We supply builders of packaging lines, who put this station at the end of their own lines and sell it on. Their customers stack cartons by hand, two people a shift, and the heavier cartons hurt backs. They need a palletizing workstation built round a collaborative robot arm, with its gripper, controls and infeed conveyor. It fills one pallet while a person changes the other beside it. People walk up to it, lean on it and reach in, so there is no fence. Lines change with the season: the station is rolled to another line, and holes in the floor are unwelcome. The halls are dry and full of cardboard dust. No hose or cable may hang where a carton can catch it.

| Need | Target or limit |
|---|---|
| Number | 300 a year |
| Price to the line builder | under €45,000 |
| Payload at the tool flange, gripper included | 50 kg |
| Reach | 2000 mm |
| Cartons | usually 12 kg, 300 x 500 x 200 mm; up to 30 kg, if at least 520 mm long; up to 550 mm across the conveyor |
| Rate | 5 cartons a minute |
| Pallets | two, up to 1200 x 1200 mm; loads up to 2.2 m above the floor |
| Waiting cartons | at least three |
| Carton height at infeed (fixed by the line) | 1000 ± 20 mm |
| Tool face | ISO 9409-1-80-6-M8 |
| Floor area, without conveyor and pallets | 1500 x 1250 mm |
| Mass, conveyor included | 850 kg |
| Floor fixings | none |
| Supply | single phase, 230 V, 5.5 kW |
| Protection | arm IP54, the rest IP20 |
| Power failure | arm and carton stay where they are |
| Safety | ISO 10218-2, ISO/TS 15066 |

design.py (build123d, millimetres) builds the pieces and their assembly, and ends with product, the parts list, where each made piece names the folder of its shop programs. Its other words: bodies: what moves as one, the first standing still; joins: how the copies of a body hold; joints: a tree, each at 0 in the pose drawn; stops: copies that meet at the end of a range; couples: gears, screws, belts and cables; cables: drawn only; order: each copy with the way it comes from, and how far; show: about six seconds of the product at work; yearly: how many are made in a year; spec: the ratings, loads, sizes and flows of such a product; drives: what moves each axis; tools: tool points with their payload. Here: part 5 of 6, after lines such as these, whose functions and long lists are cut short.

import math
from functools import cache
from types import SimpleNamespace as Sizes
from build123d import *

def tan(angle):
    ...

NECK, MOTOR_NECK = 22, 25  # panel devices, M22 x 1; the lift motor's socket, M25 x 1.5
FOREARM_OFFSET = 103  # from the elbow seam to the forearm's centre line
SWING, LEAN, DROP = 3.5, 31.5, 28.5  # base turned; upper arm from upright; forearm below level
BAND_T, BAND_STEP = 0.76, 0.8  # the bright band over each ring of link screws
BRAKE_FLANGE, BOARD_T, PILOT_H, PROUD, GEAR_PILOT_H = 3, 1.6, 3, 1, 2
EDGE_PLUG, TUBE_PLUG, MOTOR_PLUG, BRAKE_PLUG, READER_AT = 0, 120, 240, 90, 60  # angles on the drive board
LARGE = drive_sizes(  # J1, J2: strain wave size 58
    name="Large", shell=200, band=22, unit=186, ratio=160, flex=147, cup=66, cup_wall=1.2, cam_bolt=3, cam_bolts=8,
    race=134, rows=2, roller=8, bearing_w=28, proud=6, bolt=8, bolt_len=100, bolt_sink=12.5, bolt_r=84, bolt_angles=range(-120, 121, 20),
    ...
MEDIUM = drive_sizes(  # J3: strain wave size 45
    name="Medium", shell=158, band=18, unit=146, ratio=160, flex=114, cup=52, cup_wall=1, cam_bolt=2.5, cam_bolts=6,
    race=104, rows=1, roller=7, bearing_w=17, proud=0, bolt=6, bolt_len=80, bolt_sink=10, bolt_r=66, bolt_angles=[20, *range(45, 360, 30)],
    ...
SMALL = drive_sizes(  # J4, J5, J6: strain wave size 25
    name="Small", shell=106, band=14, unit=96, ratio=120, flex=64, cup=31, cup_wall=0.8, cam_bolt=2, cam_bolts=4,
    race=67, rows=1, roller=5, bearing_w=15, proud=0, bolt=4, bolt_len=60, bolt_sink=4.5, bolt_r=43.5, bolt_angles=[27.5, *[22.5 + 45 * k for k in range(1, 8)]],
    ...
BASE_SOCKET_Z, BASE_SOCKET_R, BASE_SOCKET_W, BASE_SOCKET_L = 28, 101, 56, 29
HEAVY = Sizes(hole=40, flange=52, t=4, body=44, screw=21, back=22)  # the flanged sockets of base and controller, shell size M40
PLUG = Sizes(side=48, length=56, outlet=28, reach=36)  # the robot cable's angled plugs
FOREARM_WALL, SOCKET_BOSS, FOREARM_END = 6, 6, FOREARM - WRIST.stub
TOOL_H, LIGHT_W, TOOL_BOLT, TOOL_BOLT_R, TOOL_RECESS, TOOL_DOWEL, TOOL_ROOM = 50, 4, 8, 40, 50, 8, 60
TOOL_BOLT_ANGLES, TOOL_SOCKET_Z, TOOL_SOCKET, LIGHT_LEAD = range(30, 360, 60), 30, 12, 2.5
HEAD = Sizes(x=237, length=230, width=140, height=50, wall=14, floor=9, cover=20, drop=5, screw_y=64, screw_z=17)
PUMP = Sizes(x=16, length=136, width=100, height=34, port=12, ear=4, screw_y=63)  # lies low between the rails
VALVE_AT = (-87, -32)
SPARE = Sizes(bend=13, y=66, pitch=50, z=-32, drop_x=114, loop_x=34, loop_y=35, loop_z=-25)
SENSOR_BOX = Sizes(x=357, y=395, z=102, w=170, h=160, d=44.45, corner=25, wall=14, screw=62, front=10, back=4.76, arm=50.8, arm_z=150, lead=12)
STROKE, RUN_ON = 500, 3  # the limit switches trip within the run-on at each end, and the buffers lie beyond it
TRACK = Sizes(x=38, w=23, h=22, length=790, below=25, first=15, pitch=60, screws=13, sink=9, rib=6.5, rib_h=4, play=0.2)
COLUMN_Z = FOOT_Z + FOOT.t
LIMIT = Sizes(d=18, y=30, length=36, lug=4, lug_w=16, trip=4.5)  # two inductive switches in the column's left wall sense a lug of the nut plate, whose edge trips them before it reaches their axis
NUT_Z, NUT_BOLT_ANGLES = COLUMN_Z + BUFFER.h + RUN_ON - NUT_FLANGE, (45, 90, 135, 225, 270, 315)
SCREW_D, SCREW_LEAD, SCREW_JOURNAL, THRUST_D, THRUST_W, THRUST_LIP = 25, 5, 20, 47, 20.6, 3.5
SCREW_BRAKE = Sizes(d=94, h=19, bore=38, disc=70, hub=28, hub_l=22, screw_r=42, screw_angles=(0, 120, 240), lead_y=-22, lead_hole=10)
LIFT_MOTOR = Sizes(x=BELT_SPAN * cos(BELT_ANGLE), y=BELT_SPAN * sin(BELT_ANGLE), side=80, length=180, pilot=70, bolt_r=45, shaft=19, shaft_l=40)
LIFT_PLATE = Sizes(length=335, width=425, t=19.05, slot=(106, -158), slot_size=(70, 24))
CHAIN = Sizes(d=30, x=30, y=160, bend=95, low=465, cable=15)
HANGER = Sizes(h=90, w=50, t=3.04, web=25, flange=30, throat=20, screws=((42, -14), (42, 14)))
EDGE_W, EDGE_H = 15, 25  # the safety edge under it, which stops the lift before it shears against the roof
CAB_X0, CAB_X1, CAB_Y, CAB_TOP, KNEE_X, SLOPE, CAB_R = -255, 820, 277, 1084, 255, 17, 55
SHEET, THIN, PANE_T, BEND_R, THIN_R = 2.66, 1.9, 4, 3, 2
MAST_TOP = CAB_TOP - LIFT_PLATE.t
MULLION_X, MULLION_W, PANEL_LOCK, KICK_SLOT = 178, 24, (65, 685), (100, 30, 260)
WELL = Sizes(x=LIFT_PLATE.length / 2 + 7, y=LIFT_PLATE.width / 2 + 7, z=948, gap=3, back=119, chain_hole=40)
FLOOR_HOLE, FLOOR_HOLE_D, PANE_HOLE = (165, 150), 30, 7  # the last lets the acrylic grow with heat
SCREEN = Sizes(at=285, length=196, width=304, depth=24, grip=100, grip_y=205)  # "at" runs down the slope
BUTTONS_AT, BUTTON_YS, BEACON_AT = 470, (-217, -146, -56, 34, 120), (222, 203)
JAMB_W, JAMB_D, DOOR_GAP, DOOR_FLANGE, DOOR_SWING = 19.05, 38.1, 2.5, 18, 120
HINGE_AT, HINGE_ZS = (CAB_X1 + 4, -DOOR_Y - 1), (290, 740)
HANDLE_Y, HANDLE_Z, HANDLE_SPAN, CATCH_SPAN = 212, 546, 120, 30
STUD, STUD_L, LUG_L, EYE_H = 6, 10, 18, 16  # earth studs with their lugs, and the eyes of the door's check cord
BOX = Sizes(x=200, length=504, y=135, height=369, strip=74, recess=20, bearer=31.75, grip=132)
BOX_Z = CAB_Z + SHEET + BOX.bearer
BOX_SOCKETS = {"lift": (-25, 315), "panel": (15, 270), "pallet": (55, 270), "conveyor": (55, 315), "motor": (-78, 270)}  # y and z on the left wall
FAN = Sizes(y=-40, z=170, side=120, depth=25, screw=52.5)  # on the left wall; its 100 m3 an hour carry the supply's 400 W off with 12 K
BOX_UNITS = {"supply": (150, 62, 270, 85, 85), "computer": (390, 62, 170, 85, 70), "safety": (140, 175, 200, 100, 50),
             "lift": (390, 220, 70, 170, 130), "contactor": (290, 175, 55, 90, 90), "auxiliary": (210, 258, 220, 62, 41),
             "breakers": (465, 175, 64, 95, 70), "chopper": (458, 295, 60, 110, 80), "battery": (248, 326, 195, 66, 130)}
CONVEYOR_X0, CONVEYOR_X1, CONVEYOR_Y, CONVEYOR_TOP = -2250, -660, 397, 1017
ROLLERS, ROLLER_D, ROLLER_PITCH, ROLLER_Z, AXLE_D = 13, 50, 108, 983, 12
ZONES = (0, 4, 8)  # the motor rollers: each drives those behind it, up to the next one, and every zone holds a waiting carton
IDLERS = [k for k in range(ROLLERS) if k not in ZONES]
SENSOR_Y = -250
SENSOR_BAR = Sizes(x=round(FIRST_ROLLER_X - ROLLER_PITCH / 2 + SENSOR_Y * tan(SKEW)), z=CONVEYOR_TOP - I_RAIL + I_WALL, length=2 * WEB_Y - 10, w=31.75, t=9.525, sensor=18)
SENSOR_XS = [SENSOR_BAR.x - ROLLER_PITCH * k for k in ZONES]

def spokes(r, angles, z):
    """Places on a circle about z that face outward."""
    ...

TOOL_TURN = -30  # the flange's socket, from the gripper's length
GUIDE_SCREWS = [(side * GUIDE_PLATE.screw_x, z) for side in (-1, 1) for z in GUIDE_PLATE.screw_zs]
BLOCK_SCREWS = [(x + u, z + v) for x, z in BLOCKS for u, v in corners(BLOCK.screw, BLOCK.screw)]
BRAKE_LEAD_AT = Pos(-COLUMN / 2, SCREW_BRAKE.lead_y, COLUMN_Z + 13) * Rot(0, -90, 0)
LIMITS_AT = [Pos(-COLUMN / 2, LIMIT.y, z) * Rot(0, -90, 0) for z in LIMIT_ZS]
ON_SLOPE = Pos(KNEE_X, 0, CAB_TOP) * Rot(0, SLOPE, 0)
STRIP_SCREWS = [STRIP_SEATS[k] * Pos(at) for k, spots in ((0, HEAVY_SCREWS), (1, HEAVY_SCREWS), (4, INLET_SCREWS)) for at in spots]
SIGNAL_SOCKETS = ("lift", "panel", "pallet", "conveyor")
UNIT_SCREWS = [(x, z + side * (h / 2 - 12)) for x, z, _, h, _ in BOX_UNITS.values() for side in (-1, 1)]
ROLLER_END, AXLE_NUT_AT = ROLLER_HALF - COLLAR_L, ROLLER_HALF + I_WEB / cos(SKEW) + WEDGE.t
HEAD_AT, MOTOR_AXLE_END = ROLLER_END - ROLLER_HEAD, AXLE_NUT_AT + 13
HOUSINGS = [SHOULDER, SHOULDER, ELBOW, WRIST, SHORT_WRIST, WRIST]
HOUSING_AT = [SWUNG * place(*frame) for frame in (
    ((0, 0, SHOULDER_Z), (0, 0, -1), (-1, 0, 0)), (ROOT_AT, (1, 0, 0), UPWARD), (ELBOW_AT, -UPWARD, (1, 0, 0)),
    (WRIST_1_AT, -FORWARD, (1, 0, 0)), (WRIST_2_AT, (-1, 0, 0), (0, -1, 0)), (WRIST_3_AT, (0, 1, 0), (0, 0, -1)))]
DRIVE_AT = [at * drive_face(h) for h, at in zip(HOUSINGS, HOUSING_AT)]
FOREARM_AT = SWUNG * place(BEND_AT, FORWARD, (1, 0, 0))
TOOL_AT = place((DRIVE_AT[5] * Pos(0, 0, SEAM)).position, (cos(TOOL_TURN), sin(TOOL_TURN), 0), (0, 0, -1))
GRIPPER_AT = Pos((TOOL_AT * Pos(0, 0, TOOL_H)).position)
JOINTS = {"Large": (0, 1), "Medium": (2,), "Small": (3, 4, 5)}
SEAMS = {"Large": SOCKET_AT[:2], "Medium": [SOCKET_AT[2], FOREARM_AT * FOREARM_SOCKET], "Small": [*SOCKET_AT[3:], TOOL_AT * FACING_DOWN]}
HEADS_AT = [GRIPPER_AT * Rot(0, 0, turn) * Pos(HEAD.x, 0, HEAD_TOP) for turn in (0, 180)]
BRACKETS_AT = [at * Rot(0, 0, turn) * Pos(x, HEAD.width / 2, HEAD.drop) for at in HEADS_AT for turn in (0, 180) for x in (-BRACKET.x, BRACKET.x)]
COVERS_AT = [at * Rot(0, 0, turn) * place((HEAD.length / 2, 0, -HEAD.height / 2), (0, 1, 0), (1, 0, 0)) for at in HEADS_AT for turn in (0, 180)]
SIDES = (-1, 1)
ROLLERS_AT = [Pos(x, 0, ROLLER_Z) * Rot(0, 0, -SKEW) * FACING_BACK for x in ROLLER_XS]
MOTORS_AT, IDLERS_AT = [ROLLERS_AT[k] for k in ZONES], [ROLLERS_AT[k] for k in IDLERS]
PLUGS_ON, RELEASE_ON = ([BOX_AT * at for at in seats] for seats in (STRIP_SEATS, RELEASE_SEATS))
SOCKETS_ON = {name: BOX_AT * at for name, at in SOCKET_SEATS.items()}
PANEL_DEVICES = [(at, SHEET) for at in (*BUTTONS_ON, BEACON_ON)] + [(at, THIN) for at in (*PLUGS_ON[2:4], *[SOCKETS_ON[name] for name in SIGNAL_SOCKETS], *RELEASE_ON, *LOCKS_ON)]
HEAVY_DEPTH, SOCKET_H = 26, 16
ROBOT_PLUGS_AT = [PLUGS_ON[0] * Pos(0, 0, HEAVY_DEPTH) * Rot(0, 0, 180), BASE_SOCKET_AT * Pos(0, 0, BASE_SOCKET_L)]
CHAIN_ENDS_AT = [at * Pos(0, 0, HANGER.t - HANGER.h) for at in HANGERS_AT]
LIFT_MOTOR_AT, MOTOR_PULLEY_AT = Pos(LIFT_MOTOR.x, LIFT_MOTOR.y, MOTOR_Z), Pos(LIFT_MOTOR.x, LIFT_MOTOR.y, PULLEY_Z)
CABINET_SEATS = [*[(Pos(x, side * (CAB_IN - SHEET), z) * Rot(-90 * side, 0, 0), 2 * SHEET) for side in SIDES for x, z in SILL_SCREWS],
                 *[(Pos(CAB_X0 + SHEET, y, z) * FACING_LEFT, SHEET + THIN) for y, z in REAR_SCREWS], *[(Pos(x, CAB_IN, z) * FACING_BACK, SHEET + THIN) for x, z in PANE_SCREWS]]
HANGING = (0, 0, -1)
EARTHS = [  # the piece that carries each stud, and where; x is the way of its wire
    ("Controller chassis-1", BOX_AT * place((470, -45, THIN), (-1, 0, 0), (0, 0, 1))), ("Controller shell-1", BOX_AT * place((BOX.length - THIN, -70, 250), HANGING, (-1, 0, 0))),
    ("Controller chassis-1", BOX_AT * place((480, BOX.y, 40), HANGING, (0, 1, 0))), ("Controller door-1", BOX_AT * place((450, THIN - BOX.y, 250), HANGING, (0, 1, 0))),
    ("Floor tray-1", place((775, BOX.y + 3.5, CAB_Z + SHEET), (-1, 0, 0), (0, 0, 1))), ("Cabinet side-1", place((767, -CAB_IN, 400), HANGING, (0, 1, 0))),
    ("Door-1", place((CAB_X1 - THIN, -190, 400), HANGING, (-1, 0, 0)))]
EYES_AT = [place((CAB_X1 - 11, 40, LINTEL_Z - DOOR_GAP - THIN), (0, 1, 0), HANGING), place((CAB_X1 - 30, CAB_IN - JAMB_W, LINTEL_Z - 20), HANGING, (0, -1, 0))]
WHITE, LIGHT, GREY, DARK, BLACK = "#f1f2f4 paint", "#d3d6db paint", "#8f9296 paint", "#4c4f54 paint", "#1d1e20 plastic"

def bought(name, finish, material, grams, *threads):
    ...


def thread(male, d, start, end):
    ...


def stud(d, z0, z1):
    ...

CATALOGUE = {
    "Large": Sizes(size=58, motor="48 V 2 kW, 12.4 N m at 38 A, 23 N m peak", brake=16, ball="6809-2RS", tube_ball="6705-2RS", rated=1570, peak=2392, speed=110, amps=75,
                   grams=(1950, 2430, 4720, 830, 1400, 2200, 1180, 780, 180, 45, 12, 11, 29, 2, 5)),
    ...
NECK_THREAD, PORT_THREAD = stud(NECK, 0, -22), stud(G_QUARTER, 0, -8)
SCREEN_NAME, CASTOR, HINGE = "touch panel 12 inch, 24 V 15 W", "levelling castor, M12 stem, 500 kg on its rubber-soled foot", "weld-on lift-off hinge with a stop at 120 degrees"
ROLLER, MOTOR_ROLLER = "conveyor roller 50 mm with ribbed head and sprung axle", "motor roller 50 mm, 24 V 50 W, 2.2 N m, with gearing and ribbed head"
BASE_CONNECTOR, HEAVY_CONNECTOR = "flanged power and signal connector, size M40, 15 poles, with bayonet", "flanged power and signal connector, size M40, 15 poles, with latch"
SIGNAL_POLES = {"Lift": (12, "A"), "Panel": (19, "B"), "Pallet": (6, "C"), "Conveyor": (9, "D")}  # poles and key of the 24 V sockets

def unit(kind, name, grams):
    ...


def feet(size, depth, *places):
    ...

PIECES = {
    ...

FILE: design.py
    "Hinge pin": bought(HINGE, LIGHT, "steel", 15), "Hinge eye": bought(HINGE, LIGHT, "steel", 10),
    "Door handle": bought("bridge handle 120, M4", "#a9acb2 paint", "aluminium", 45, *feet(4, 11, (-HANDLE_SPAN / 2, 0, 0), (HANDLE_SPAN / 2, 0, 0))),
    "Door catch": bought("magnetic catch 60 N", BLACK, "PA6", 25), "Cord eye": bought("weld-on eye 7 mm", LIGHT, "steel", 6),
    "Earth stud": bought("flanged weld stud M6 x 10", "copper", "steel", 3, stud(STUD, 1, STUD_L)), "Earth lug": bought("ring terminal M6, 4 mm2, with toothed face", "steel", "copper", 2),
    "Controller handle": bought("bridge handle 132, with brass inserts M6", "#77797d plastic", "PA6", 90, *feet(6, 11, (-BOX.grip / 2, 0, 0), (BOX.grip / 2, 0, 0))),
    "Heavy socket": bought(HEAVY_CONNECTOR, "#c6c8cc paint", "zinc", 240), "Controller plug": bought(HEAVY_CONNECTOR, "#c6c8cc paint", "zinc", 380),
    "Signal socket": bought("flanged signal socket, size M40, 37 poles of 24 V, with latch, keyed against the robot cable's plug", "#c6c8cc paint", "zinc", 220),
    "Data socket": bought("data socket, RJ45 or USB", BLACK, "PA6", 15, NECK_THREAD),
    "Mains inlet": bought("mains inlet 250 V 32 A with switch, 32 A fuse and filter", "#4a4c50 plastic", "PA6", 160),
    **{f"{name} socket": bought(f"round panel socket M22 with its plug, 60 V, {poles} poles, key {key}", BLACK, "PA6", 30, NECK_THREAD) for name, (poles, key) in SIGNAL_POLES.items()},
    "Motor socket": bought("servo motor connector M23 with its plug, 630 V 20 A, three phases and leading earth, brake and encoder", "#e8761a paint", "zinc", 140, stud(MOTOR_NECK, 0, -22)),
    "Motor socket nut": bought("lock nut M25 x 1.5", "steel", "brass", 9, thread(False, MOTOR_NECK, (0, 0, 0), (0, 0, 4))),
    "Release button": bought("guarded hold-to-run button 22 mm, two contacts, 24 V 2 A", "#e3d23c plastic", "PA6", 30, NECK_THREAD),
    "Axis selector": bought("rotary selector 22 mm, eight positions, 24 V", BLACK, "PA6", 35, NECK_THREAD),
    "Backup battery": unit("battery", "DC backup unit 48 V 2.5 Ah LiFePO4, 60 A for 10 s and 24 V 15 A, with charger, cell protection, thermistor and fuse", 2100),
    "Lock": bought("quarter-turn lock 22 mm", BLACK, "zinc", 60, NECK_THREAD),
    "Drive supply": unit("supply", "power supply 110-240 V to 48 V, 4 kW, 6 kW for 3 s, with fan", 3400), "Control supply": unit("auxiliary", "power supply 110-240 V to 24 V, 480 W, with fused outputs", 850),
    "Computer": unit("computer", "fanless robot computer 24 V 40 W with terminated CAN FD master", 1100), "Safety controller": unit("safety", "safety and I/O controller 24 V 10 W, two channels, with monitored ramp stop (SS1), safe limits of speed and torque, safe direction and brake-release relay", 600),
    "Contactor": unit("contactor", "safety contactor pair 60 V DC 125 A, coil 24 V", 650), "Lift amplifier": unit("lift", "servo amplifier 110-240 V 1 kW with safe torque off and a 48 V rescue input", 1500),
    "Breaker block": unit("breakers", "block of five circuit breakers 60 V DC: 50, 50, 25, 25 and 3 A", 550), "Brake chopper": unit("chopper", "brake chopper 56 V with its resistor, 4 kW for 1 s", 600),
    "Motor roller axle": bought(MOTOR_ROLLER, "steel", "steel", 1700, stud(AXLE_D, AXLE_NUT_AT - 3, MOTOR_AXLE_END)),
    "Motor roller": bought(MOTOR_ROLLER, "chrome", "steel", 1150), "Motor roller head": bought(MOTOR_ROLLER, BLACK, "PA6", 160),
    "Roller axle": bought(ROLLER, "steel", "steel", 640), "Roller": bought(ROLLER, "chrome", "steel", 1150), "Roller head": bought(ROLLER, BLACK, "PA6", 160),
    "Roller belt": bought("elastic ribbed belt 4 PJ 346, for 150 N of pull", "black rubber", "rubber EPDM", 10), "Carton": {**bought("carton 310 x 525 x 204, filled", "#dcb98a paint", "card", 12000), "prop": True}}


# ================================================================ bodies, joins and joints
def some(name, first, last=None):
    return [f"{name}-{k}" for k in range(first, (last or first) + 1)]


def ones(*names):
    return [f"{name}-1" for name in names]


def of(j, *kinds, each=1):
    """The copies of those kinds in joint j."""
    size = HOUSINGS[j].drive.name
    k = JOINTS[size].index(j) - (size == "Large" and kinds[0] in ("output flange", "flange screw"))
    return [name for kind in kinds for name in some(f"{size} {kind}", k * each + 1, (k + 1) * each)]


def seam(size, k):
    """The link screws and the band of one seam."""
    d = {"Large": LARGE, "Medium": MEDIUM, "Small": SMALL}[size]
    band = ("Upper arm band-1", "Medium band-1")[k] if size == "Medium" else f"{size} band-{k + 1}"
    return [*some(f"{size} link screw", k * d.radials + 1, (k + 1) * d.radials), band]


AXES = ["base", "shoulder", "elbow", "wrist 1", "wrist 2", "wrist 3"]
LINKS = ["carriage", "turret", "upper arm", "forearm", "first wrist", "second wrist", "tool"]
HOUSED_IN, DRIVES_ON = [LINKS[k] for k in (1, 2, 2, 3, 4, 5)], [LINKS[k] for k in (0, 1, 3, 4, 5, 6)]
SHELLS = ["Shoulder housing-1", "Shoulder housing-2", "Elbow housing-1", "Wrist housing-1", "Short wrist housing-1", "Wrist housing-2"]
REDUCER = ("output bearing outer ring", "output bearing inner ring", "circular spline", "flexspline")
TYRES, TYRE_HEADS, AXLES = ([f"Motor roller{part}-{ZONES.index(k) + 1}" if k in ZONES else f"Roller{part}-{IDLERS.index(k) + 1}" for k in range(ROLLERS)]
                            for part in ("", " head", " axle"))

BODIES = {
    "frame": ["Ballast plate-1"],
    "carriage": [*ones("Mast", "Nut plate", "Lift plate", "Safety edge", "Plate grommet", "Ball nut", "Base", "Base socket", "Base plug"), "Chain hanger-2", "Chain end-2", *some("Hanger screw", 3, 4),
                 *some("Lift rail", 1, 2), *some("Lift rail screw", 1, 2 * TRACK.screws), *some("Mast screw", 1, 16), *some("Mast dowel", 1, 4), *some("Nut screw", 1, 6),
                 *some("Base web washer", 1, 12), *some("Base web screw", 1, 12), *some("Base screw", 1, 11), *some("Base dowel", 1, 2), *some("Base socket screw", 1, 4)],
    "turret": seam("Large", 0),
    "upper arm": ["Upper arm-1", *seam("Large", 1), *seam("Medium", 0)],
    "forearm": ["Forearm-1", *seam("Medium", 1), *seam("Small", 0)],
    "first wrist": seam("Small", 1), "second wrist": seam("Small", 2),
    "tool": [*ones("Tool flange", "Light ring", "Tool socket", "Adapter", "Tool dowel"), *seam("Small", 3),
             *[c for name, n in {"Tool screw": 6, "Gripper rail": 2, "Rail cap": 4, "Slot nut": 12, "Adapter screw": 4, "Corner bracket": 8, "Rail screw": 8, "Bracket screw": 8, "Suction head": 2,
                                 "Head gasket": 4, "Head cover": 4, "Cover screw": 16, "Suction cup": 16, "Vacuum pump": 2, "Pump screw": 4, "Vacuum valve": 2}.items() for c in some(name, 1, n)]],
    "lift screw": [*ones("Ball screw", "Screw brake disc", "Thrust bearing inner ring", "Screw pulley", "Key", "Shaft nut"), "Key-3"],
    "lift rotor": [*ones("Lift motor shaft", "Motor pulley", "Pulley screw"), "Key-2"],
    "door": [*ones("Door", "Door handle", "Cord eye"), *some("Hinge eye", 1, 2), *some("Door handle screw", 1, 2), "Earth stud-7", "Earth lug-7", "Earth nut-7"],
    **{f"roller {k + 1}": [TYRES[k], TYRE_HEADS[k]] for k in range(ROLLERS)}, "carton": ["Carton-1"]}
JOINS = []
for j, h in enumerate(HOUSINGS):
    d = h.drive
    BODIES[HOUSED_IN[j]] += [SHELLS[j], *of(j, "output bearing outer ring", "circular spline", "motor casing", "shaft seal", "stator", "rear plate", "shim", "brake", "encoder reader", "drive board", "gasket", "cap", "lead bush"),
                             *of(j, "harness plug", "onward plug"), *of(j, "shaft bearing outer ring", each=2), *of(j, "standoff", "cap post", "cap screw", each=3), *of(j, "reducer screw", each=len(d.bolt_angles)),
                             *(some("Board screw", 3 * j + 1, 3 * j + 3) if h.in_stub else []), *(of(j, "heat sink", "heat pad") + of(j, "sink screw", each=2) if d.cooled else [])]
    BODIES[DRIVES_ON[j]] += [*of(j, "output bearing inner ring", "flexspline", "cable tube", "output encoder ring", "seam seal", "tube bearing inner ring", "dowel"),
                             *(of(j, "output flange") + of(j, "flange screw", each=d.out_bolts) if j else [])]
    BODIES[f"{AXES[j]} rotor"] = [*of(j, "rotor shaft", "rotor", "wave generator", "brake disc", "brake key", "motor encoder ring", "tube bearing outer ring", "tube seal"),
                                  *of(j, "shaft bearing inner ring", each=2), *of(j, "cam screw", each=d.cam_bolts)]
    JOINS += [[*of(j, a, b), how] for a, b, how in (
        ("stator", "motor casing", "glue"), ("rotor", "rotor shaft", "glue"),  # the encoder rings' adhesive is of low strength, and lets a puller take them off
        ("motor encoder ring", "rotor shaft", "glue"), ("output encoder ring", "cable tube", "glue"), ("cable tube", "flexspline", "glue"), ("encoder reader", "drive board", "solder"),
        ("shaft seal", "motor casing", "press"), ("tube bearing inner ring", "cable tube", "press"), ("tube bearing outer ring", "rotor shaft", "press"),
        ("lead bush", "rear plate", "press"), ("tube seal", "rotor shaft", "press"))]
    JOINS += [[*of(j, "dowel"), *(of(j, "output flange") if j else ["Base-1"]), "press"]]  # it slides into the output bearing, whose rollers take no pressing force
    JOINS += [[*of(j, "heat pad", "heat sink"), "glue"]] * d.cooled
    JOINS += [[plug, *of(j, "drive board"), "solder"] for plug in of(j, "harness plug", "onward plug")]  # only the socket is soldered; the plugs that are drawn with it pull off
    JOINS += [[ring, *of(j, "rotor shaft"), "press"] for ring in of(j, "shaft bearing inner ring", each=2)]
    JOINS += [[of(j, "shaft bearing outer ring", each=2)[0], *of(j, "motor casing"), "press"]]  # the rear one slides in against its shim


def joined(how, pairs):
    return [[a, b, how] for a, b in pairs]


BANDED = [("Large", 0, SHELLS[0]), ("Large", 1, SHELLS[1]), ("Medium", 0, SHELLS[2]), ("Medium", 1, "Forearm-1"), *[("Small", k, name) for k, name in enumerate([*SHELLS[3:], "Tool flange-1"])]]
# The bands are stuck on with adhesive tape, and peel off to free the link screws
JOINS += joined("glue", [(seam(size, k)[-1], name) for size, k, name in BANDED] + [("Light ring-1", "Tool flange-1"), ("Screen glass-1", "Touch screen-1"), ("Safety edge-1", "Lift plate-1")]
                + [(f"Sensor conduit-{k}", f"Long beam-{k}") for k in (1, 2)])
JOINS += joined("press", [("Tool dowel-1", "Tool flange-1"), ("Thrust bearing outer ring-1", "Foot plate-1"), ("Thrust bearing inner ring-1", "Ball screw-1"),
                          *[(f"Rail cap-{k}", f"Gripper rail-{1 + (k > 2)}") for k in range(1, 5)],
                          *[(pin, name) for kind, count, name in (("Base", 2, "Lift plate-1"), ("Column", 4, "Column-1"), ("Mast", 4, "Mast-1")) for pin in some(f"{kind} dowel", 1, count)],
                          *[(nut, "Roof well-1") for nut in some("Hanger nut", 1, 2)], *[(plug, "Far brace-1") for plug in some("Brace plug", 1, 2)],
                          *[(f"Cabinet nut-{k}", "Cabinet side-2" if k > 8 else "Roof-1" if k in (6, 8) else "Floor tray-1") for k in range(1, 14)],
                          *[(nut, "Controller door-1") for nut in some("Controller door nut", 1, 6)], *[(nut, "Controller chassis-1") for nut in some("Socket nut", 1, len(STRIP_SCREWS))]])
JOINS += joined("snap", [("Column grommet-1", "Column-1"), ("Well grommet-1", "Roof well-1"), ("Plate grommet-1", "Lift plate-1"), ("Floor grommet-1", "Floor tray-1"), ("Slot grommet-1", "Floor tray-1"),
                         *[(f"Chain end-{k}", f"Chain hanger-{k}") for k in (1, 2)]])
JOINS += joined("weld", [  # MIG on frame, cabinet and stand
    *[(c, "Ballast plate-1") for c in (*ones("Front beam", "Back beam"), *some("Long beam", 1, 2), *some("Column bearer", 1, 2), *some("Belt guard", 1, 2), *some("Guide block", 1, 2))],
    *[pair for k in (1, 2) for pair in ((f"Long beam-{k}", "Front beam-1"), (f"Long beam-{k}", "Back beam-1"), (f"Front beam cap-{k}", "Front beam-1"), (f"Back beam cap-{k}", "Back beam-1"),
                                        (f"Pad-{k}", f"Long beam-{k}"), (f"Pad-{k + 2}", f"Long beam-{k}"), (f"Pad-{k + 4}", "Back beam-1"), (f"Sensor arm-{k}", f"Long beam-{k}"),
                                        (f"Sensor back-{k}", f"Sensor arm-{k}"), (f"Cabinet side-{k}", "Roof-1"), (f"Controller bearer-{k}", "Floor tray-1"),
                                        (f"Hinge pin-{k}", "Hinge jamb-1"), (f"Hinge eye-{k}", "Door-1"),
                                        (f"Sill-{k}", f"Leg-{k}"), (f"Sill-{k}", f"Leg-{k + 2}"), ("Near brace-1", f"Leg-{2 * k - 1}"), ("Far brace-1", f"Leg-{2 * k}"),
                                        *[(f"{tie} tie-{k}", f"Leg-{2 * k - i}") for tie in ("Upper", "Lower") for i in (0, 1)])],
    *[(f"Leg {end}-{k}", f"Leg-{k}") for end in ("foot", "top") for k in range(1, 5)],
    *[(f"Earth stud-{k + 1}", name) for k, (name, _) in enumerate(EARTHS)], ("Cord eye-1", "Door-1"), ("Cord eye-2", "Catch jamb-1"),
    ("Mullion-1", "Cabinet side-2"), ("Hinge jamb-1", "Cabinet side-1"), ("Catch jamb-1", "Cabinet side-2"), ("Screen tray-1", "Roof-1"),
    ("Roof well-1", "Roof-1"), ("Column collar-1", "Roof well-1"), ("Controller shell-1", "Controller chassis-1")])


def xyz(vector):
    return [round(v, 6) for v in vector]


def way_of(at, direction=(0, 0, 1)):
    return (at * Pos(direction)).position - at.position


def hinge(name, on, moves, at, axis, **more):
    return {"name": name, "type": "hinge", "on": on, "moves": moves, "at": xyz(at), "axis": xyz(axis), **more}


BENT = 90 + DROP - LEAN
RANGES = [[-360, 360], [-360, 360], [-165 - BENT, 165 - BENT], [-360, 360], [-360, 360], [-360, 360]]
JOINT_LIST = [
    {"name": "lift", "type": "slide", "on": "frame", "moves": "carriage", "at": [0, 0, NUT_Z], "axis": [0, 0, 1], "range": [-RUN_ON, STROKE + RUN_ON]},
    *[hinge(AXES[j], LINKS[j], LINKS[j + 1], at.position, way_of(at) * (-1 if j < 2 else 1), range=RANGES[j]) for j, at in enumerate(DRIVE_AT)],
    *[hinge(f"{AXES[j]} rotor", HOUSED_IN[j], f"{AXES[j]} rotor", at.position, way_of(at)) for j, at in enumerate(DRIVE_AT)],
    hinge("lift screw", "frame", "lift screw", (0, 0, COLUMN_Z), (0, 0, 1)), hinge("lift rotor", "frame", "lift rotor", LIFT_MOTOR_AT.position, (0, 0, 1)),
    hinge("door", "frame", "door", (*HINGE_AT, HINGE_ZS[0]), (0, 0, -1), range=[0, DOOR_SWING], lifts_off=True),
    *[hinge(f"roller {k + 1}", "frame", f"roller {k + 1}", at.position, way_of(at)) for k, at in enumerate(ROLLERS_AT)],
    {"name": "carton", "type": "turn-slide", "on": "frame", "moves": "carton", "at": [0, 0, ROLLER_Z], "axis": [0, 0, 1], "loose": True,
     "range": {"slide": [0, STROKE], "turn": [0, 90]}, "after": {"carton.slide": 400}}]
COUPLES = [
    *[{"follows": f"{axis} rotor", "drive": axis, "ratio": -HOUSINGS[j].drive.ratio, "between": of(j, "wave generator", "flexspline"), "unit": True} for j, axis in enumerate(AXES)],
    {"follows": "lift screw", "drive": "lift", "ratio": -360 / SCREW_LEAD, "between": ["Ball screw-1", "Ball nut-1"], "unit": True},
    {"follows": "lift rotor", "drive": "lift screw", "between": ["Motor pulley-1", "Screw pulley-1"], "belt": "Lift belt-1"},
    *[{"follows": f"roller {k + 1}", "drive": f"roller {k}", "between": [TYRE_HEADS[k], TYRE_HEADS[k - 1]], "belt": f"Roller belt-{n}"} for n, k in enumerate(IDLERS, 1)]]
DRIVES = [
    {"joint": "lift", "by": ones("Lift motor", "Lift motor shaft"), "rated": 7000, "peak": 14000, "speed": 125, "brake": True},
    *[{"joint": axis, "by": of(j, "stator", "rotor"), "rated": c.rated, "peak": c.peak, "speed": c.speed, "brake": True} for j, axis in enumerate(AXES) for c in [CATALOGUE[HOUSINGS[j].drive.name]]],
    *[{"joint": f"roller {k + 1}", "by": [f"Motor roller axle-{n}", f"Motor roller-{n}"], "rated": 2.2, "peak": 5, "speed": 900} for n, k in enumerate(ZONES, 1)]]


# ================================================================ cables
# Mains, 230 V 25 A (at 110 V, half the power): inlet with switch and 32 A fuse > drive supply, lift amplifier and control supply.
#   Earth runs in each cord, and from the inlet's own stud through the controller's welded case to its door, the floor, the hood and the cabinet's door.
#   The user's mains cord comes in by the slot at the back, and isn't drawn
# 48 V, 83 A, and 125 A for 3 s: drive supply > contactor pair > breaker block, with the brake chopper > robot cable > harness. The controller shares this out among the joints, and keeps arm and lift to 4.4 kW together, so that the inlet takes 5.5 at most.
#   Each of four breakers has a pair of its own, which keeps its section to its end: J1 and J2 (38 A each) 6 mm2 on 50 A, J3 (20 A) and the three wrists (21 A) 2.5 mm2 on 25 A.
#   The wires bear 200 C, and the breakers pass a motor's peak of twice its rating for 5 s. Pairs that pass a joint do so by single-pole plugs, which aren't drawn
#   Each board feeds its own motor (three-core lead) and its brake (two-core lead, pulsed to 24 V), and carries its encoder reader.
# SAFE, 48 V, 2 A: the 3 A breaker > both relays of the safety controller > harness. It alone feeds the boards' gate drivers and the six brakes, and no motor can feed it back.
# 24 V, 20 A: control supply > fan, computer, lift amplifier, safety controller > panel cable (screen, buttons, beacon), pallet and carton sensors, motor rollers, safety edge,
#   limit switches, release button, selector, and the lift's two brakes. 6 A of it run on in the harness, beside CAN FD, and through each board, whose logic they feed, to the light ring,
#   the tool socket, the valves and the pumps. The lift motor's cable holds its three phases, its brake's pair and its encoder's. The screw brake's lead also brings the pulses of the screw.
#   The CAN FD pair ends in 120 ohms at the computer and at the second valve, whose terminator is switched in.
# The backup battery floats on the 48 V ahead of the contactors, and backs the 24 V. When the mains fail it carries the stop, and then keeps pumps, encoders and release alive for half an hour.
# Every stop is ramped (category 1). The stop button's two contacts, the safety edge, a limit switch, a screw whose pulses stray from the motor's encoder, and the loss of the mains
#   each trip the safety controller. The drives slow the carton at 3 m/s2 along its path, from 2 m/s at most in 0.7 s; the lift stands after 5 of the edge's 25 mm, and the motor rollers stop.
#   At standstill, or at once if an axis strays from its ramp, the controller opens SAFE and the contactors, and drops the lift amplifier's safe-torque-off pair and the 24 V of both
#   lift brakes: no bridge can switch, and all eight brakes close. The harness's 24 V stay on, so the cups keep their carton and the encoders their count.
# To free a person, one operator opens the cabinet's door, picks an axis with the selector and holds the release button, with or without mains. The release relay then feeds SAFE
#   from the battery while the contactors stay open: that joint's board opens its brake and shorts its winding, so the link can be pushed, and sinks no faster than 5 deg/s.
#   At the selector's lift position the amplifier runs the lift up at 5 mm/s on its rescue input. The edge and the limit switches bar only the way toward them, and a pressed edge backs the lift up 50 mm.
# The harness is a bundle of loose strands, which twist a whole turn each way in each cable tube; it is drawn as one cable
def point(body, at, where, heading):
    return [body, xyz((at * Pos(where)).position), xyz(way_of(at, heading).normalized())]


def backward(points):
    return [[body, where, [-v for v in heading]] for body, where, heading in points[::-1]]


def route(body, at, bend, *path):
    """Points along straight runs with round corners."""
    path = [Vector(p) for p in path]
    ways = [(b - a).normalized() for a, b in zip(path, path[1:])]
    spots = [(path[0], ways[0])]
    for corner, before, after in zip(path[1:], ways, ways[1:]):
        leg = bend * tan(before.get_angle(after) / 2)
        spots += [(corner - before * leg, before), (corner + after * leg, after)]
    spots.append((path[-1], ways[-1]))
    return [point(body, at, *spot) for k, spot in enumerate(spots) if not k or (spot[0] - spots[k - 1][0]).length > 2]


def through_tube(j):
    """From the board's plug down the cable tube and out of the output flange."""
    d = HOUSINGS[j].drive
    bend, r, depth = d.bend, d.plug_r, d.board + BOARD_T + d.plug_h
    return [*route(HOUSED_IN[j], DRIVE_AT[j] * Rot(0, 0, TUBE_PLUG), bend, (r, 0, -depth), (0, 0, -depth), (0, 0, 12 - d.tail)), point(DRIVES_ON[j], DRIVE_AT[j], (0, 0, -d.back), (0, 0, 1))]


def past_motor(j):
    """From the board's other plug round its edge, to the middle of the housing's socket."""
    h, d = HOUSINGS[j], HOUSINGS[j].drive
    bend, r, depth = d.bend, d.plug_r, d.board + BOARD_T + d.plug_h
    if h.in_stub:
        return route(HOUSED_IN[j], DRIVE_AT[j], bend, (r - 2, 0, -depth), (r + 37, 0, -depth), (r + 51, 0, -h.stub), (h.front + 8, 0, -h.stub))
    gap, lane = (d.board_r + d.shell / 2 - h.wall) / 2 + 0.5, d.neck_end + 2.5 * d.harness
    return route(HOUSED_IN[j], DRIVE_AT[j], bend, (r - 2, 0, -depth), (gap, 0, -depth), (gap, 0, -lane), (gap + lane - h.front, 0, -h.front), (max(h.stub - 8, 80), 0, -h.front))


def cable(d, *through, finish="black rubber"):
    return {"d": d, "finish": finish, "through": list(through)}


def leads(j):
    """The motor's and the brake's leads, to their sockets under the board."""
    d = HOUSINGS[j].drive
    return [cable(size, *route(HOUSED_IN[j], DRIVE_AT[j] * Rot(0, 0, angle), 0, (d.lead_r, 0, -start), (d.lead_r, 0, -d.board)))
            for size, angle, start in ((d.lead, MOTOR_PLUG, d.rear - 4), (2.5, BRAKE_PLUG, d.plate + BRAKE_FLANGE))]


WORLD = Location()


def terminal(kind, along_it=0):
    """A place on a controller unit's terminal strip."""
    x, z, _, _, depth = BOX_UNITS[kind]
    return Vector(BOX.x + x + along_it, BOX.y - THIN - depth, BOX_Z + z)


def fixed(d, *path):
    """A cable that lies still."""
    return cable(d, *route("frame", WORLD, 3.5 * d, *path))


def patch(d, start, end, y):
    """A lead between two terminals in the controller, that bows out to y."""
    return fixed(d, start, (start.X, y, start.Z), (end.X, y, end.Z), end)


def inlet_lead(d, k, aside, end, y):
    """From the back of socket k in the controller's front strip to a terminal."""
    start = (PLUGS_ON[k] * Pos(aside, 0, -22)).position
    return patch(d, start, end, y)


def socket_lead(d, name, start, aside=0):
    """From a terminal to the back of that socket in the controller's left wall."""
    end = (SOCKETS_ON[name] * Pos(aside, 0, -22)).position
    return fixed(d, start, (start.X, end.Y, start.Z), (start.X, end.Y, end.Z), end)


def from_socket(name, x, aside=(0, 0)):
    """From the plug in that socket straight out, as far as x."""
    y, z = BOX_SOCKETS[name][0] + aside[0], BOX_Z + BOX_SOCKETS[name][1] + aside[1]
    return (BOX.x - SOCKET_H, y, z), (x, y, z)


def release_leads():
    """From the selector to the release button, and on to the safety controller."""
    button, selector = ((at * Pos(0, 0, -22)).position for at in RELEASE_ON)
    end, aside, inward = terminal("safety", 19), Vector(0, 5, 0), Vector(-22, 0, 0)
    return [fixed(3, selector, selector + inward, button + aside + inward, button + aside), fixed(4, button, (end.X, button.Y, button.Z), (end.X, button.Y, end.Z), end)]


def limit_leads():
    """Round the lift motor to the lower switch, and from there up to the other."""
    plug, (x, y, z) = from_socket("lift", 136, (2.3, -4))
    low, high = ((at * Pos(0, 0, LIMIT.length)).position for at in LIMITS_AT)
    aside, out = Vector(0, 2.3, 0), Vector(-22, 0, 0)
    return [fixed(3, plug, (x, y, z), (x, y, low.Z), (x, 207, low.Z), ((low + out).X, 207, low.Z), low + aside + out, low + aside),
            fixed(3, low - aside, low - aside + out, high - aside + out, high - aside)]


def under_roof(along_it, y, depth):
    return (ON_SLOPE * Pos(along_it, y, -depth)).position


def panel_lead(aside, *path):
    """Up the far wall, to a device in the roof."""
    plug, (x, y, z) = from_socket("panel", 142 + aside[0], aside)
    return fixed(4, plug, (x, y, z), (x, 255 + aside[1], z), (x, 255 + aside[1], 1015 + aside[0]), *path)


def to_button(k, lane):
    return [under_roof(10, 255 + lane, 70 + lane), under_roof(BUTTONS_AT + lane, 255 + lane, 70 + lane), under_roof(BUTTONS_AT + lane, BUTTON_YS[k], 70 + lane), under_roof(BUTTONS_AT + lane, BUTTON_YS[k], 22)]


def button_link(k):
    y0, y1 = BUTTON_YS[k] + 4, BUTTON_YS[k + 1] - 4
    return fixed(3, *[under_roof(BUTTONS_AT, y, depth) for y, depth in ((y0, 22), (y0, 45), (y1, 45), (y1, 22))])


def sensor_lead(side):
    """Through the floor, the long beam and the sensor's arm."""
    s, y, inside = SENSOR_BOX, FLOOR_HOLE[1], side * (SENSOR_BOX.y + 26)
    plug, (x, lane, z) = from_socket("pallet", FLOOR_HOLE[0] + 2.3 * side, (2.3 * side, 0))
    return fixed(4, plug, (x, lane, z), (x, lane, 320), (x, y, 320), (x, y, s.arm_z), (s.x + 2.3 * side, y, s.arm_z), (s.x + 2.3 * side, inside, s.arm_z), (s.x + 2.3 * side, inside, s.z + 15))


def conveyor_lead(side, *path):
    """Out by the slot at the back, and up the conveyor's far leg."""
    plug, (x, y, z) = from_socket("conveyor", 154, (2.3 * side, 0))
    low, lane = KICK_SLOT[2] + 2.3 * side, CONVEYOR_Y + 6
    return fixed(4, plug, (x, y, z), (x, y, low), (x, 225, low), (-210, 225, low), (-210, 20, low), (-300, 20, low), (CONVEYOR_X1 + 30, lane, low), (path[0][0], lane, low), *path)


def zone_links(k):
    """From one zone's motor roller to the next one's, between the far rail's flanges, and from sensor to sensor."""
    aside, y, low, high = (-2.3, 2.3)[k], SENSOR_Y + (-4, 4)[k], SENSOR_BAR.z - 35, SENSOR_BAR.z + SENSOR_BAR.t - 24
    (here, there), (x0, x1), out = MOTORS_AT[k:k + 2], SENSOR_XS[k:k + 2], MOTOR_AXLE_END + 17
    return [fixed(4, *[(at * Pos(0, aside, end)).position for at, end in ((here, MOTOR_AXLE_END), (here, out), (there, out), (there, MOTOR_AXLE_END))]),
            fixed(4, (x0, y, high), (x0, y, low), (x1, y, low), (x1, y, high))]


def in_chain(inward=0, beyond=0):
    """The loop from the chain's fixed end to its moving one."""
    fast, moving = (at.position + Vector(side * inward, 0, -beyond) for at, side in zip(CHAIN_ENDS_AT, (1, -1)))
    return [point("frame", WORLD, fast, HANGING), point("carriage", WORLD, (CHAIN.x - CHAIN.bend, CHAIN.y, CHAIN.low + inward), (1, 0, 0)), point("carriage", WORLD, moving, (0, 0, 1))]


def through_chain(d, inward, before, after):
    """Up the far wall and down into the chain, and from its moving end on."""
    (x0, y, z0), (x1, _, z1) = (where for _, where, _ in in_chain(inward)[::2])
    _, wall, z = before[-1]
    bend, crest = min(3.5 * d, (wall - y) / 2), WELL.z - 13
    return cable(d, *route("frame", WORLD, bend, *before, (x0, wall, z), (x0, wall, crest), (x0, y, crest), (x0, y, z0)), in_chain(inward)[1],
                 *route("carriage", WORLD, bend, (x1, y, z1), (x1, y, after[0][2]), *after))


def lug(k, beyond=0):
    """The end of earth stud k's lug, or a place in line with it."""
    return (EARTHS[k][1] * Pos(LUG_L + beyond, 0, 3.5)).position


def earth_wire(*path):
    return cable(4, *route("frame", WORLD, 12, *path), finish="#7cae2c plastic")


def door_loop(d, fast, moving, low, finish):
    """Hangs from a place on the cabinet and one on the door, with the length that the open door needs."""
    middle = Vector((fast.X + moving.X) / 2, (fast.Y + moving.Y) / 2, low)
    across = Vector(moving.X - fast.X, moving.Y - fast.Y)
    return cable(d, point("frame", WORLD, fast, HANGING), point("frame", WORLD, middle, across), point("door", WORLD, moving, (0, 0, 1)), finish=finish)


def head_leads(at):
    """From a head's valve on to its pump."""
    return cable(3, point("tool", at, (VALVE_AT[0] + 20, VALVE_AT[1] + 12, 22), (1, 0, 0)), point("tool", at, (PUMP.x - PUMP.length / 2, VALVE_AT[1] + 12, 22), (1, 0, 0)))


def valve_leads():
    """From the tool socket round the adapter's end to the first valve, and from that to the second."""
    s, socket = SPARE, Rot(0, 0, TOOL_TURN) * Pos(SMALL.shell / 2 + 9, 0, TOOL_H - TOOL_SOCKET_Z)
    y = s.drop_x * tan(TOOL_TURN)
    loop = [(s.drop_x, y), (s.loop_x, y), (s.loop_x, -s.loop_y), (VALVE_X, -s.loop_y)]
    folds = [(VALVE_X, -20), (2 * s.pitch, -20), (2 * s.pitch, s.y), (s.pitch, s.y), (s.pitch, -s.y), (0, -s.y)]
    paths = ([socket.position, (s.drop_x, y, socket.position.Z), *[(*spot, s.loop_z) for spot in loop]],
             [(side * u, side * v, s.z) for side in (1, -1) for u, v in folds[::side]])
    return [cable(4, *route("tool", GRIPPER_AT, s.bend, *path)) for path in paths]


VALVE_X, INLET_EARTH, AXLE_TIP = HEAD.x + VALVE_AT[0] - 20, (PLUGS_ON[4] * Pos(0, -7, -22)).position, (ROLLERS_AT[0] * Pos(0, 0, MOTOR_AXLE_END)).position
ROBOT_OUT, ROBOT_IN = ((at * Pos(PLUG.reach, 0, PLUG.outlet)).position for at in ROBOT_PLUGS_AT)
RISER_X, EDGE_Z, BRAKE_LEAD_Z = LIFT_PLATE.slot[0] + 24, MAST_TOP - EDGE_H / 2, BRAKE_LEAD_AT.position.Z
EDGE_LEAD, BRAKE_LEAD, MOTOR_LEAD = from_socket("lift", 130, (2.3, 0)), from_socket("lift", 130, (-2.3, 0)), from_socket("motor", 142)
CABLES = [
    # The robot cable is plugged in at both ends. It and the safety edge's lead are laid into the energy chain, whose links open along one side and are drawn as one sleeve
    through_chain(CHAIN.cable, 0, [ROBOT_OUT, (115, ROBOT_OUT.Y, ROBOT_OUT.Z), (115, 260, ROBOT_OUT.Z)],
                  [(RISER_X, CHAIN.y, 1028), (RISER_X, ROBOT_IN.Y, 1010), (RISER_X, ROBOT_IN.Y, ROBOT_IN.Z), ROBOT_IN]),
    through_chain(3, 10, [*EDGE_LEAD, (EDGE_LEAD[1][0], 245, EDGE_LEAD[1][2])], [(CHAIN.x - 10, LIFT_PLATE.width / 2 - 1 - EDGE_W, EDGE_Z)]),
    cable(CHAIN.d, *in_chain(beyond=HANGER.t + 2), finish=BLACK),

    cable(LARGE.harness, *route("carriage", Pos(0, 0, CAB_TOP + BASE_SOCKET_Z - 5), LARGE.bend, (0, HEAVY.back - BASE_SOCKET_R, 0), (0, 0, 0), (0, 0, LARGE.bend + 4)), *backward(through_tube(0))),
    cable(LARGE.harness, *past_motor(0), *backward(through_tube(1))),
    cable(MEDIUM.harness, *past_motor(1), *backward(past_motor(2))),
    cable(SMALL.harness, *through_tube(2), *route("forearm", FOREARM_AT, 70, (0, 0, 15), (0, 0, FOREARM_OFFSET), (FOREARM_END - 40, 0, FOREARM_OFFSET)), *backward(past_motor(3))),
    cable(SMALL.harness, *through_tube(3), *backward(past_motor(4))),
    cable(SMALL.harness, *through_tube(4), *backward(past_motor(5))),
    cable(4, *through_tube(5), *route("tool", TOOL_AT, 16, (0, 0, 5), (0, 0, TOOL_SOCKET_Z), (SMALL.shell / 2 - 14, 0, TOOL_SOCKET_Z))),
    *[lead for j in range(6) for lead in leads(j)],
    *[cable(1, *route("tool", TOOL_AT, 5, *[(x, side * 0.55, z) for x, z in ((39, 26.5), (20, 26.5), (20, SMALL.band + LIGHT_W / 2), (SMALL.shell / 2 - BAND_STEP, SMALL.band + LIGHT_W / 2))])) for side in SIDES],
    *valve_leads(), *[head_leads(at) for at in HEADS_AT],
    # in the controller: mains, 48 V, SAFE, the stop circuit, 24 V and data
    inlet_lead(9, 4, -5, terminal("supply", 90), -55), inlet_lead(7, 4, 3, terminal("lift", -22), -62), inlet_lead(6, 4, 7, terminal("auxiliary", 45), -70),
    patch(10, terminal("supply", 115), terminal("contactor", -8), 0), patch(10, terminal("contactor", 11), terminal("breakers", -18), -12),
    inlet_lead(12, 0, -3, terminal("breakers", 8), -45), patch(6, terminal("breakers", 21), terminal("chopper"), 25),
    patch(3, terminal("breakers", -6), terminal("safety", 45), -22), inlet_lead(4, 0, 6, terminal("safety", -85), -60),
    patch(3, terminal("safety", 85), terminal("contactor", -19), 20), patch(4, terminal("safety", 33), terminal("lift", -11), -34),
    patch(4, terminal("auxiliary", 20), terminal("computer", -65), -42), patch(4, terminal("auxiliary", -20), terminal("safety", 60), 40), patch(3, terminal("auxiliary", 90), terminal("lift", 11), -15),
    fixed(3, terminal("auxiliary", -45), *[(BOX.x + x, FAN.y - 25, BOX_Z + z) for x, z in ((165, BOX_UNITS["auxiliary"][1]), (165, FAN.z + FAN.side / 2 - 4), (THIN + FAN.depth, FAN.z + FAN.side / 2 - 4))]),
    patch(4, terminal("safety", 72), terminal("computer", -50), -18), patch(4, terminal("computer", 40), terminal("lift", 22), -28), inlet_lead(3, 0, 9, terminal("computer", -35), -75),
    inlet_lead(6, 1, 0, terminal("safety", 5), -55), *[inlet_lead(4, k, 0, terminal("computer", 15 * k - 45), -80 + 8 * k) for k in (2, 3)],
    patch(8, terminal("battery", -28), terminal("supply", 70), -88), patch(4, terminal("battery", 20), terminal("auxiliary", 70), -25), patch(4, terminal("battery", -85), terminal("safety", -7), -26),
    *release_leads(), socket_lead(7, "motor", terminal("lift")), socket_lead(4, "panel", terminal("computer", -74), 5),
    *[socket_lead(5, name, terminal("safety", along_it)) for name, along_it in zip(SIGNAL_SOCKETS, (-20, -35, -65, -50))],
    # from the controller's sockets to the lift's limit switches, motor and screw brake, the panel, the sensors and the conveyor
    *limit_leads(),
    fixed(8, *MOTOR_LEAD, (*MOTOR_LEAD[1][:2], 390), (MOTOR_LEAD[1][0], LIFT_MOTOR.y - 9, 390), (LIFT_MOTOR.x + LIFT_MOTOR.side / 2, LIFT_MOTOR.y - 9, 390)),
    fixed(4, *BRAKE_LEAD, *[(x, y, BRAKE_LEAD_Z) for x, y in (BRAKE_LEAD[1][:2], (BRAKE_LEAD[1][0], 215), (-115, 215), (-115, SCREW_BRAKE.lead_y),
                                                              (-math.sqrt(SCREW_BRAKE.d ** 2 / 4 - SCREW_BRAKE.lead_y ** 2), SCREW_BRAKE.lead_y))]),
    panel_lead((2.3, 2.3), *to_button(4, 5)), panel_lead((2.3, -2.3), *to_button(3, -5)), *[button_link(k) for k in range(3)],
    panel_lead((-2.3, -2.3), (*BEACON_AT, 1012), (*BEACON_AT, CAB_TOP - 22)),
    panel_lead((-2.3, 2.3), (235, 257, 1005), under_roof(20, 100, 70), under_roof(110, 100, 13), under_roof(SCREEN.at - SCREEN.length / 2, 100, 13)),
    *[sensor_lead(side) for side in SIDES],
    conveyor_lead(1, (AXLE_TIP.X + 5, CONVEYOR_Y + 6, ROLLER_Z - 2.3), AXLE_TIP + (0, 0, -2.3)),
    conveyor_lead(-1, *[(x, y, SENSOR_BAR.z - 35) for x, y in ((AXLE_TIP.X - 1, CONVEYOR_Y + 6), (SENSOR_BAR.x, CONVEYOR_Y + 6), (SENSOR_BAR.x, SENSOR_Y + 4))], (SENSOR_BAR.x, SENSOR_Y + 4, SENSOR_BAR.z + SENSOR_BAR.t - 24)),
    *[lead for k in (0, 1) for lead in zone_links(k)],
    # earth wires, 4 mm2, and the door's check cord of steel rope
    earth_wire(INLET_EARTH, INLET_EARTH + (0, 22, 0), lug(0, 40), lug(0)), earth_wire(lug(1), lug(1, 130), lug(3, 130), lug(3)), earth_wire(lug(2), lug(4, 77), lug(4)),
    earth_wire(lug(4), lug(4, 14), (lug(4, 14).X, -240, lug(4).Z), lug(5, 100), lug(5)), door_loop(4, lug(5), lug(6), 275, "#7cae2c plastic"),
    door_loop(3, (EYES_AT[1] * Pos(8, 0, EYE_H / 2)).position, (EYES_AT[0] * Pos(0, 0, EYE_H)).position, 506, "steel")]


# ================================================================ order of assembly
X, Y, Z = Vector(1, 0, 0), Vector(0, 1, 0), Vector(0, 0, 1)


def step(copies, way=None, travel=0):
    return {"put": [copies] if isinstance(copies, str) else copies, **({"from": xyz(way), "travel": travel} if way is not None else {})}


def moved(copies, *path):
    return {"put": [copies] if isinstance(copies, str) else copies, "path": [xyz(move) for move in path]}


def wound(*copies):
    return [{"put": [copy], "in_place": "wound"} for copy in copies]


def group(name, steps, way=None, travel=0):
    """Built aside, then put in as one."""
    return [{"group": name, "steps": steps}, step(f"@{name}", way, travel)]


def joint_module(j):
    """A housing with its drive: motor first, then the wave generator and over it the reducer from the front, and encoders and board from behind."""
    h, d, out, name = HOUSINGS[j], HOUSINGS[j].drive, way_of(DRIVE_AT[j]), AXES[j]
    back, far = -out, d.board + 40
    outer, inner = of(j, "shaft bearing outer ring", each=2), of(j, "shaft bearing inner ring", each=2)
    cartridge = [
        step(of(j, "motor casing")), step(of(j, "stator"), back, far), step([outer[0], inner[0]], back, far),
        *group(f"{name} shaft", [step(of(j, "rotor shaft")), step(of(j, "rotor"), back, far)], back, far),
        step([outer[1], inner[1]], back, far), step(of(j, "shim"), back, far), step(of(j, "rear plate"), back, far), step(of(j, "lead bush"), back, 20),
        step(of(j, "brake key"), way_of(DRIVE_AT[j], X), 10), step(of(j, "brake", "brake disc"), back, far),
        *([step(of(j, "heat sink"), back, 40), step(of(j, "sink screw", each=2), back, 40), step(of(j, "heat pad"), back, 20)] if d.cooled else []),
        step(of(j, "standoff", each=3), back, 60), step(of(j, "shaft seal"), out, 60), step(of(j, "wave generator"), out, 30), step(of(j, "cam screw", each=d.cam_bolts), out, 30),
        *group(f"{name} reducer", [step(of(j, *REDUCER)), step(of(j, "cable tube"), back, far)], out, far),
        step(of(j, "tube seal"), back, 40), step(of(j, "tube bearing outer ring", "tube bearing inner ring"), back, 40), step(of(j, "motor encoder ring"), back, 40), step(of(j, "output encoder ring"), back, 40),
        *group(f"{name} board", [step(of(j, "drive board")), step(of(j, "encoder reader"), out, 20), step(of(j, "harness plug", "onward plug"), back, 20)], back, 40),
        step(some("Board screw", 3 * j + 1, 3 * j + 3) if h.in_stub else of(j, "cap post", each=3), back, 30)]
    steps = [step(SHELLS[j]), *group(f"{name} drive", cartridge, out, far + 30), step(of(j, "reducer screw", each=len(d.bolt_angles)), out, d.bolt_len + 20)]
    if j:
        steps += [*group(f"{name} flange", [step(of(j, "output flange")), step(of(j, "dowel"), back, 30)], out, 40), step(of(j, "flange screw", each=d.out_bolts), out, 50)]
    return [*steps, step(of(j, "seam seal"), out, 40)]


def screwed(size, k):
    """One seam's link screws, each along its own spoke, and the band over them."""
    d = {"Large": LARGE, "Medium": MEDIUM, "Small": SMALL}[size]
    *screws, band = seam(size, k)
    return [*[step(screw, way_of(SEAMS[size][k] * spot), d.radial_len + 3) for screw, spot in zip(screws, spokes(0, d.radial_angles, 0))], *wound(band)]


def capped(j):
    back = -way_of(HOUSING_AT[j])
    posts = [step(of(j, "cap post", each=3), back, 140)] if HOUSINGS[j].in_stub else []
    return [*posts, step(of(j, "gasket"), back, 150), step(of(j, "cap"), back, 150), step(of(j, "cap screw", each=3), back, 30)]


def fitted(k, *copies):
    """Panel device k from the front, and its nut from behind."""
    out = way_of(PANEL_DEVICES[k][0])
    return [step(list(copies), out, 30), step(f"Panel nut-{k + 1}", -out, 24)]


def earthed(k, *way):
    return [moved(f"Earth {part}-{k + 1}", *(way or [15 * way_of(EARTHS[k][1])])) for part in ("stud", "lug", "nut")]


def clinched(*numbers):
    return [step(f"Cabinet nut-{k}", -way_of(CABINET_SEATS[k - 1][0]), 10) for k in numbers]


def castors(first):
    return [step([f"{part}-{k}" for part in ("Castor", "Castor wheel", "Castor foot", "Castor sole")], -Z, 20) for k in range(first, first + 4)]


def by_sides(name, travel, first=1):
    return [step(f"{name}-{first}", -Y, travel), step(f"{name}-{first + 1}", Y, travel)]


def hanger(k):
    return group(f"hanger {k}", [step(f"Chain hanger-{k}"), step(f"Chain end-{k}", Z, 10)], -Z, 60)


def suction_head(k):
    at = HEADS_AT[k]
    steps = [step(f"Suction head-{k + 1}")]
    for i in (2 * k, 2 * k + 1):
        steps += [step(f"Head gasket-{i + 1}", way_of(COVERS_AT[i]), 20), step(f"Head cover-{i + 1}", way_of(COVERS_AT[i]), 20), step(some("Cover screw", 4 * i + 1, 4 * i + 4), way_of(COVERS_AT[i]), 40)]
    for i in (4 * k, 4 * k + 2):
        out = way_of(BRACKETS_AT[i], Y)
        steps += [step(some("Corner bracket", i + 1, i + 2), out, 20), step(some("Bracket screw", i + 1, i + 2), out, 40)]
    return [*steps, step(f"Vacuum valve-{k + 1}", way_of(at), 20), step(f"Vacuum pump-{k + 1}", way_of(at), 20), step(some("Pump screw", 2 * k + 1, 2 * k + 2), way_of(at), 20)]


SLOPE_UP, ASKEW = way_of(ON_SLOPE), way_of(ROLLERS_AT[0])
FRAME_STEPS = [
    step("Ballast plate-1"), step(ones("Front beam", "Back beam"), Z, 20), step(some("Long beam", 1, 2), Z, 100), step(some("Column bearer", 1, 2), Z, 110), step(some("Belt guard", 1, 2), Z, 110),
    *by_sides("Front beam cap", 20), *by_sides("Back beam cap", 20), step(some("Pad", 1, 6), Z, 20), *by_sides("Guide block", 20), *by_sides("Sensor arm", 20), *by_sides("Sensor back", 20),
    *by_sides("Sensor conduit", 170),
    *castors(1), step(some("Guide roller", 1, 4), -Z, 20), *by_sides("Sensor box", 20), *by_sides("Pallet sensor", 40),
    step(some("Sensor screw", 1, 4), Y, 15), step(some("Sensor screw", 5, 8), -Y, 15)]
LIFT_STEPS = [
    step("Foot plate-1"), step(ones("Thrust bearing outer ring", "Thrust bearing inner ring"), Z, 30), step(ones("Screw brake", "Screw brake disc"), Z, 20), step(some("Brake screw", 1, 3), Z, 40),
    step(some("Buffer", 1, 2), Z, 20),
    *group("mast", [step("Mast-1"), step(some("Mast dowel", 1, 2), -Z, 20), step(some("Mast dowel", 3, 4), Z, 20), step(some("Lift rail", 1, 2), Y, 20), step(some("Lift rail screw", 1, 2 * TRACK.screws), Y, 40),
                    *group("ball screw", [step(ones("Ball screw", "Ball nut")), step("Nut plate-1", Z, 620), step(some("Nut screw", 1, 6), -Z, 130), step("Key-3", X, 8)], -Z, 600),
                    step(some("Mast screw", 1, 8), -Z, 60)], Z, 110),
    *group("column", [step("Column-1"), step(some("Column dowel", 1, 2), -Z, 20), step(some("Column dowel", 3, 4), Y, 20), step("Column grommet-1", -X, 20)], Z, 880), step(some("Column screw", 1, 8), -Z, 60),
    step(some("Limit switch", 1, 2), -X, 20),
    step(["Rail block-1", "Rail block-3"], Z, 300), step(["Rail block-2", "Rail block-4"], Z, 120),
    *group("guide plate", [step("Guide plate-1"), step("Stop block-1", -Y, 20), step(some("Stop screw", 1, 2), Y, 40), step("Top buffer-1", -Z, 20)], Y, 60),
    step(some("Guide screw", 1, len(GUIDE_SCREWS)), Y, 40), step(some("Block screw", 1, len(BLOCK_SCREWS)), Y, 30),
    step("Key-1", X, 8), step("Screw pulley-1", -Z, 50), step("Shaft nut-1", -Z, 15),
    *group("lift motor", [step(ones("Lift motor", "Lift motor shaft")), step("Motor plate-1", -Z, 50), step(some("Motor screw", 1, 4), Z, 200), step("Key-2", X, 8), step("Motor pulley-1", -Z, 40),
                          step("Pulley screw-1", Y, 15)], Z, 60),
    *wound("Lift belt-1"), step(some("Plate washer", 1, 4), Z, 20), step(some("Plate screw", 1, 4), Z, 30)]
BOX_STEPS = [
    step("Controller chassis-1"), step(some("Socket nut", 1, len(STRIP_SCREWS)), Y, 10), step("Controller shell-1", Z, 380), *earthed(0, 100 * Z, -120 * Y), *earthed(1, -15 * X, -90 * Y), *earthed(2),
    step("Controller handle-1", Z, 20), moved(some("Controller handle screw", 1, 2), -15 * Z, -160 * Y),
    step([*ones("Heavy socket", "Signal socket", "Mains inlet"), *some("Data socket", 1, 2)], -Y, 30), step(some("Socket screw", 1, len(STRIP_SCREWS)), -Y, 40), moved(some("Panel nut", 7, 8), 30 * Y, 80 * Z, -100 * Y),
    *[s for k, name in enumerate(SIGNAL_POLES) for s in fitted(8 + k, f"{name} socket-1")], step("Motor socket-1", -X, 30), step("Motor socket nut-1", X, 24),
    moved(ones("Drive supply", "Computer"), -20 * Y, 90 * Z, -270 * Y), step(ones("Safety controller", "Contactor", "Lift amplifier", "Control supply", "Breaker block", "Brake chopper", "Backup battery"), -Y, 290),
    step(some("Unit screw", 1, len(UNIT_SCREWS)), Y, 15), *fitted(12, "Release button-1"), *fitted(13, "Axis selector-1"),
    moved("Fan-1", 10 * X, -170 * Y), step(some("Fan screw", 1, 4), -X, 15)]
HOOD_STEPS = [
    step("Roof-1"), step("Screen tray-1", -SLOPE_UP, 30), step("Roof well-1", -Z, 220), step("Column collar-1", -Z, 80), *by_sides("Cabinet side", 20), step("Mullion-1", -Y, 20), step(ones("Hinge jamb", "Catch jamb"), X, 50), step(some("Hinge pin", 1, 2), X, 20),
    step("Cord eye-2", -Y, 20), *earthed(5), *clinched(6, *range(8, 14)),
    step(some("Hanger nut", 1, 2), Z, 150), step("Well grommet-1", Z, 150), *hanger(1), step(some("Hanger screw", 1, 2), -Z, 20),
    moved("Window pane-1", 10 * Y, -820 * Z), step(some("Pane screw", 1, 5), -Y, 20), step(some("Pane washer", 1, 5), Y, 15), step(some("Pane nut", 1, 5), Y, 15),
    step("Side panel-1", Y, 20), step(some("Cabinet screw", 9, 13), Y, 12), *fitted(15, "Lock-2"),
    step(ones("Touch screen", "Screen glass"), SLOPE_UP, 40), step(some("Screen screw", 1, 2), -SLOPE_UP, 15), *fitted(0, "Reset button-1"),
    *[s for k, colour in enumerate(("Green", "Yellow", "Red")) for s in fitted(k + 1, f"Button body-{k + 1}", f"{colour} button-1")],
    *fitted(4, "Stop button body-1", "Stop button-1"), *fitted(5, "Beacon base-1", "Beacon dome-1"), step("Door catch-1", -Y, 20), step(some("Catch screw", 1, 2), -Y, 25)]
GRIPPER_STEPS = [
    step(some("Gripper rail", 1, 2)), step(some("Slot nut", 1, 12), X, 760), step(["Rail cap-1", "Rail cap-4"], -X, 20), step(["Rail cap-2", "Rail cap-3"], X, 20),
    step("Adapter-1", Z, 20), step(some("Adapter screw", 1, 4), Z, 25), *group("first head", suction_head(0), -Z, 100), *group("second head", suction_head(1), -Z, 100),
    step(some("Rail screw", 1, 8), -Z, 70), step(some("Suction cup", 1, 16), -Z, 20)]
STAND_STEPS = [
    step(some("Leg", 1, 4)), step(some("Leg foot", 1, 4), -Z, 20), step(some("Leg top", 1, 4), Z, 20), *by_sides("Sill", 100), step("Near brace-1", -Y, 70), step("Far brace-1", -Y, 20),
    step(["Upper tie-1", "Lower tie-1"], -X, 60), step(["Upper tie-2", "Lower tie-2"], X, 60), *castors(5), step("Brace plug-1", -X, 20), step("Brace plug-2", X, 20),
    step("Far rail-1", Z, 20), moved(some("Conveyor screw", 5, 8), 20 * Z, -40 * Y),
    *[s for k in (1, 2, 3) for s in group(f"carton sensor {k}", [step(f"Sensor bar-{k}"), step(f"Carton sensor-{k}", Z, 30)], -Y, 60)], step(some("Bar screw", 4, 6), -Z, 20),
    step(some("Wedge washer", 1, 3), -ASKEW, 60), *[step([AXLES[k], TYRES[k], TYRE_HEADS[k]], -ASKEW, 60) for k in range(ROLLERS)], step(some("Wedge washer", 4, 6), ASKEW, 50), step(some("Axle nut", 1, 3), ASKEW, 50),
    *wound(*some("Roller belt", 1, len(IDLERS))), step("Near rail-1", -ASKEW, 100), moved(some("Conveyor screw", 1, 4), 20 * Z, 40 * Y), step(some("Bar screw", 1, 3), -Z, 20)]
# Cables go in with their links, their plugs passing the tubes one after another, and are plugged in before the caps go on; welded groups are coated before anything is screwed to them
ORDER = [
    *group("wheeled frame", FRAME_STEPS), *group("lift", LIFT_STEPS, Z, 100), step(some("Foot screw", 1, 4), Z, 60),
    *group("floor", [step("Floor tray-1"), step(some("Controller bearer", 1, 2), Z, 20), *earthed(4), *clinched(*range(1, 6), 7),
                     step("Floor grommet-1", Z, 10), step("Slot grommet-1", -X, 10)], Z, 900), step(some("Tray screw", 1, 6), Z, 30),
    step(some("Controller foot screw", 1, 2), Z, 20), *group("controller", BOX_STEPS, Z, 50), step(some("Controller foot screw", 3, 4), Z, 20), step("Controller plug-1", -Y, 40),
    *group("controller door", [step("Controller door-1"), step(some("Controller door nut", 1, 2), X, 10), step(some("Controller door nut", 3, 4), -X, 10),
                               step(some("Controller door nut", 5, 6), Y, 10), step(some("Controller door screw", 5, 6), -Y, 12), *earthed(3), *fitted(14, "Lock-1")], -Y, 40),
    step(some("Controller door screw", 1, 2), -X, 12), step(some("Controller door screw", 3, 4), X, 12),
    *group("hood", HOOD_STEPS, Z, 900), step(some("Cabinet screw", 1, 2), -Y, 12), step(some("Cabinet screw", 3, 4), Y, 12), step("Rear panel-1", -X, 20), step(some("Cabinet screw", 5, 8), -X, 12),
    {"group": "door", "steps": [step("Door-1"), step(some("Hinge eye", 1, 2), X, 20), step("Cord eye-1", -Z, 20), *earthed(6), step("Door handle-1", X, 20), step(some("Door handle screw", 1, 2), -X, 30)]},
    {**moved("@door", 25 * Z, 60 * X), "turn": {"at": [*HINGE_AT, 0], "axis": [0, 0, -1], "angle": 100}},
    *group("lift plate", [step("Lift plate-1"), step(some("Base dowel", 1, 2), Z, 20), step("Plate grommet-1", Z, 30), step("Safety edge-1", -Z, 20), *hanger(2), step(some("Hanger screw", 3, 4), -Z, 20)], Z, 160),
    step(some("Mast screw", 9, 16), Z, 60),
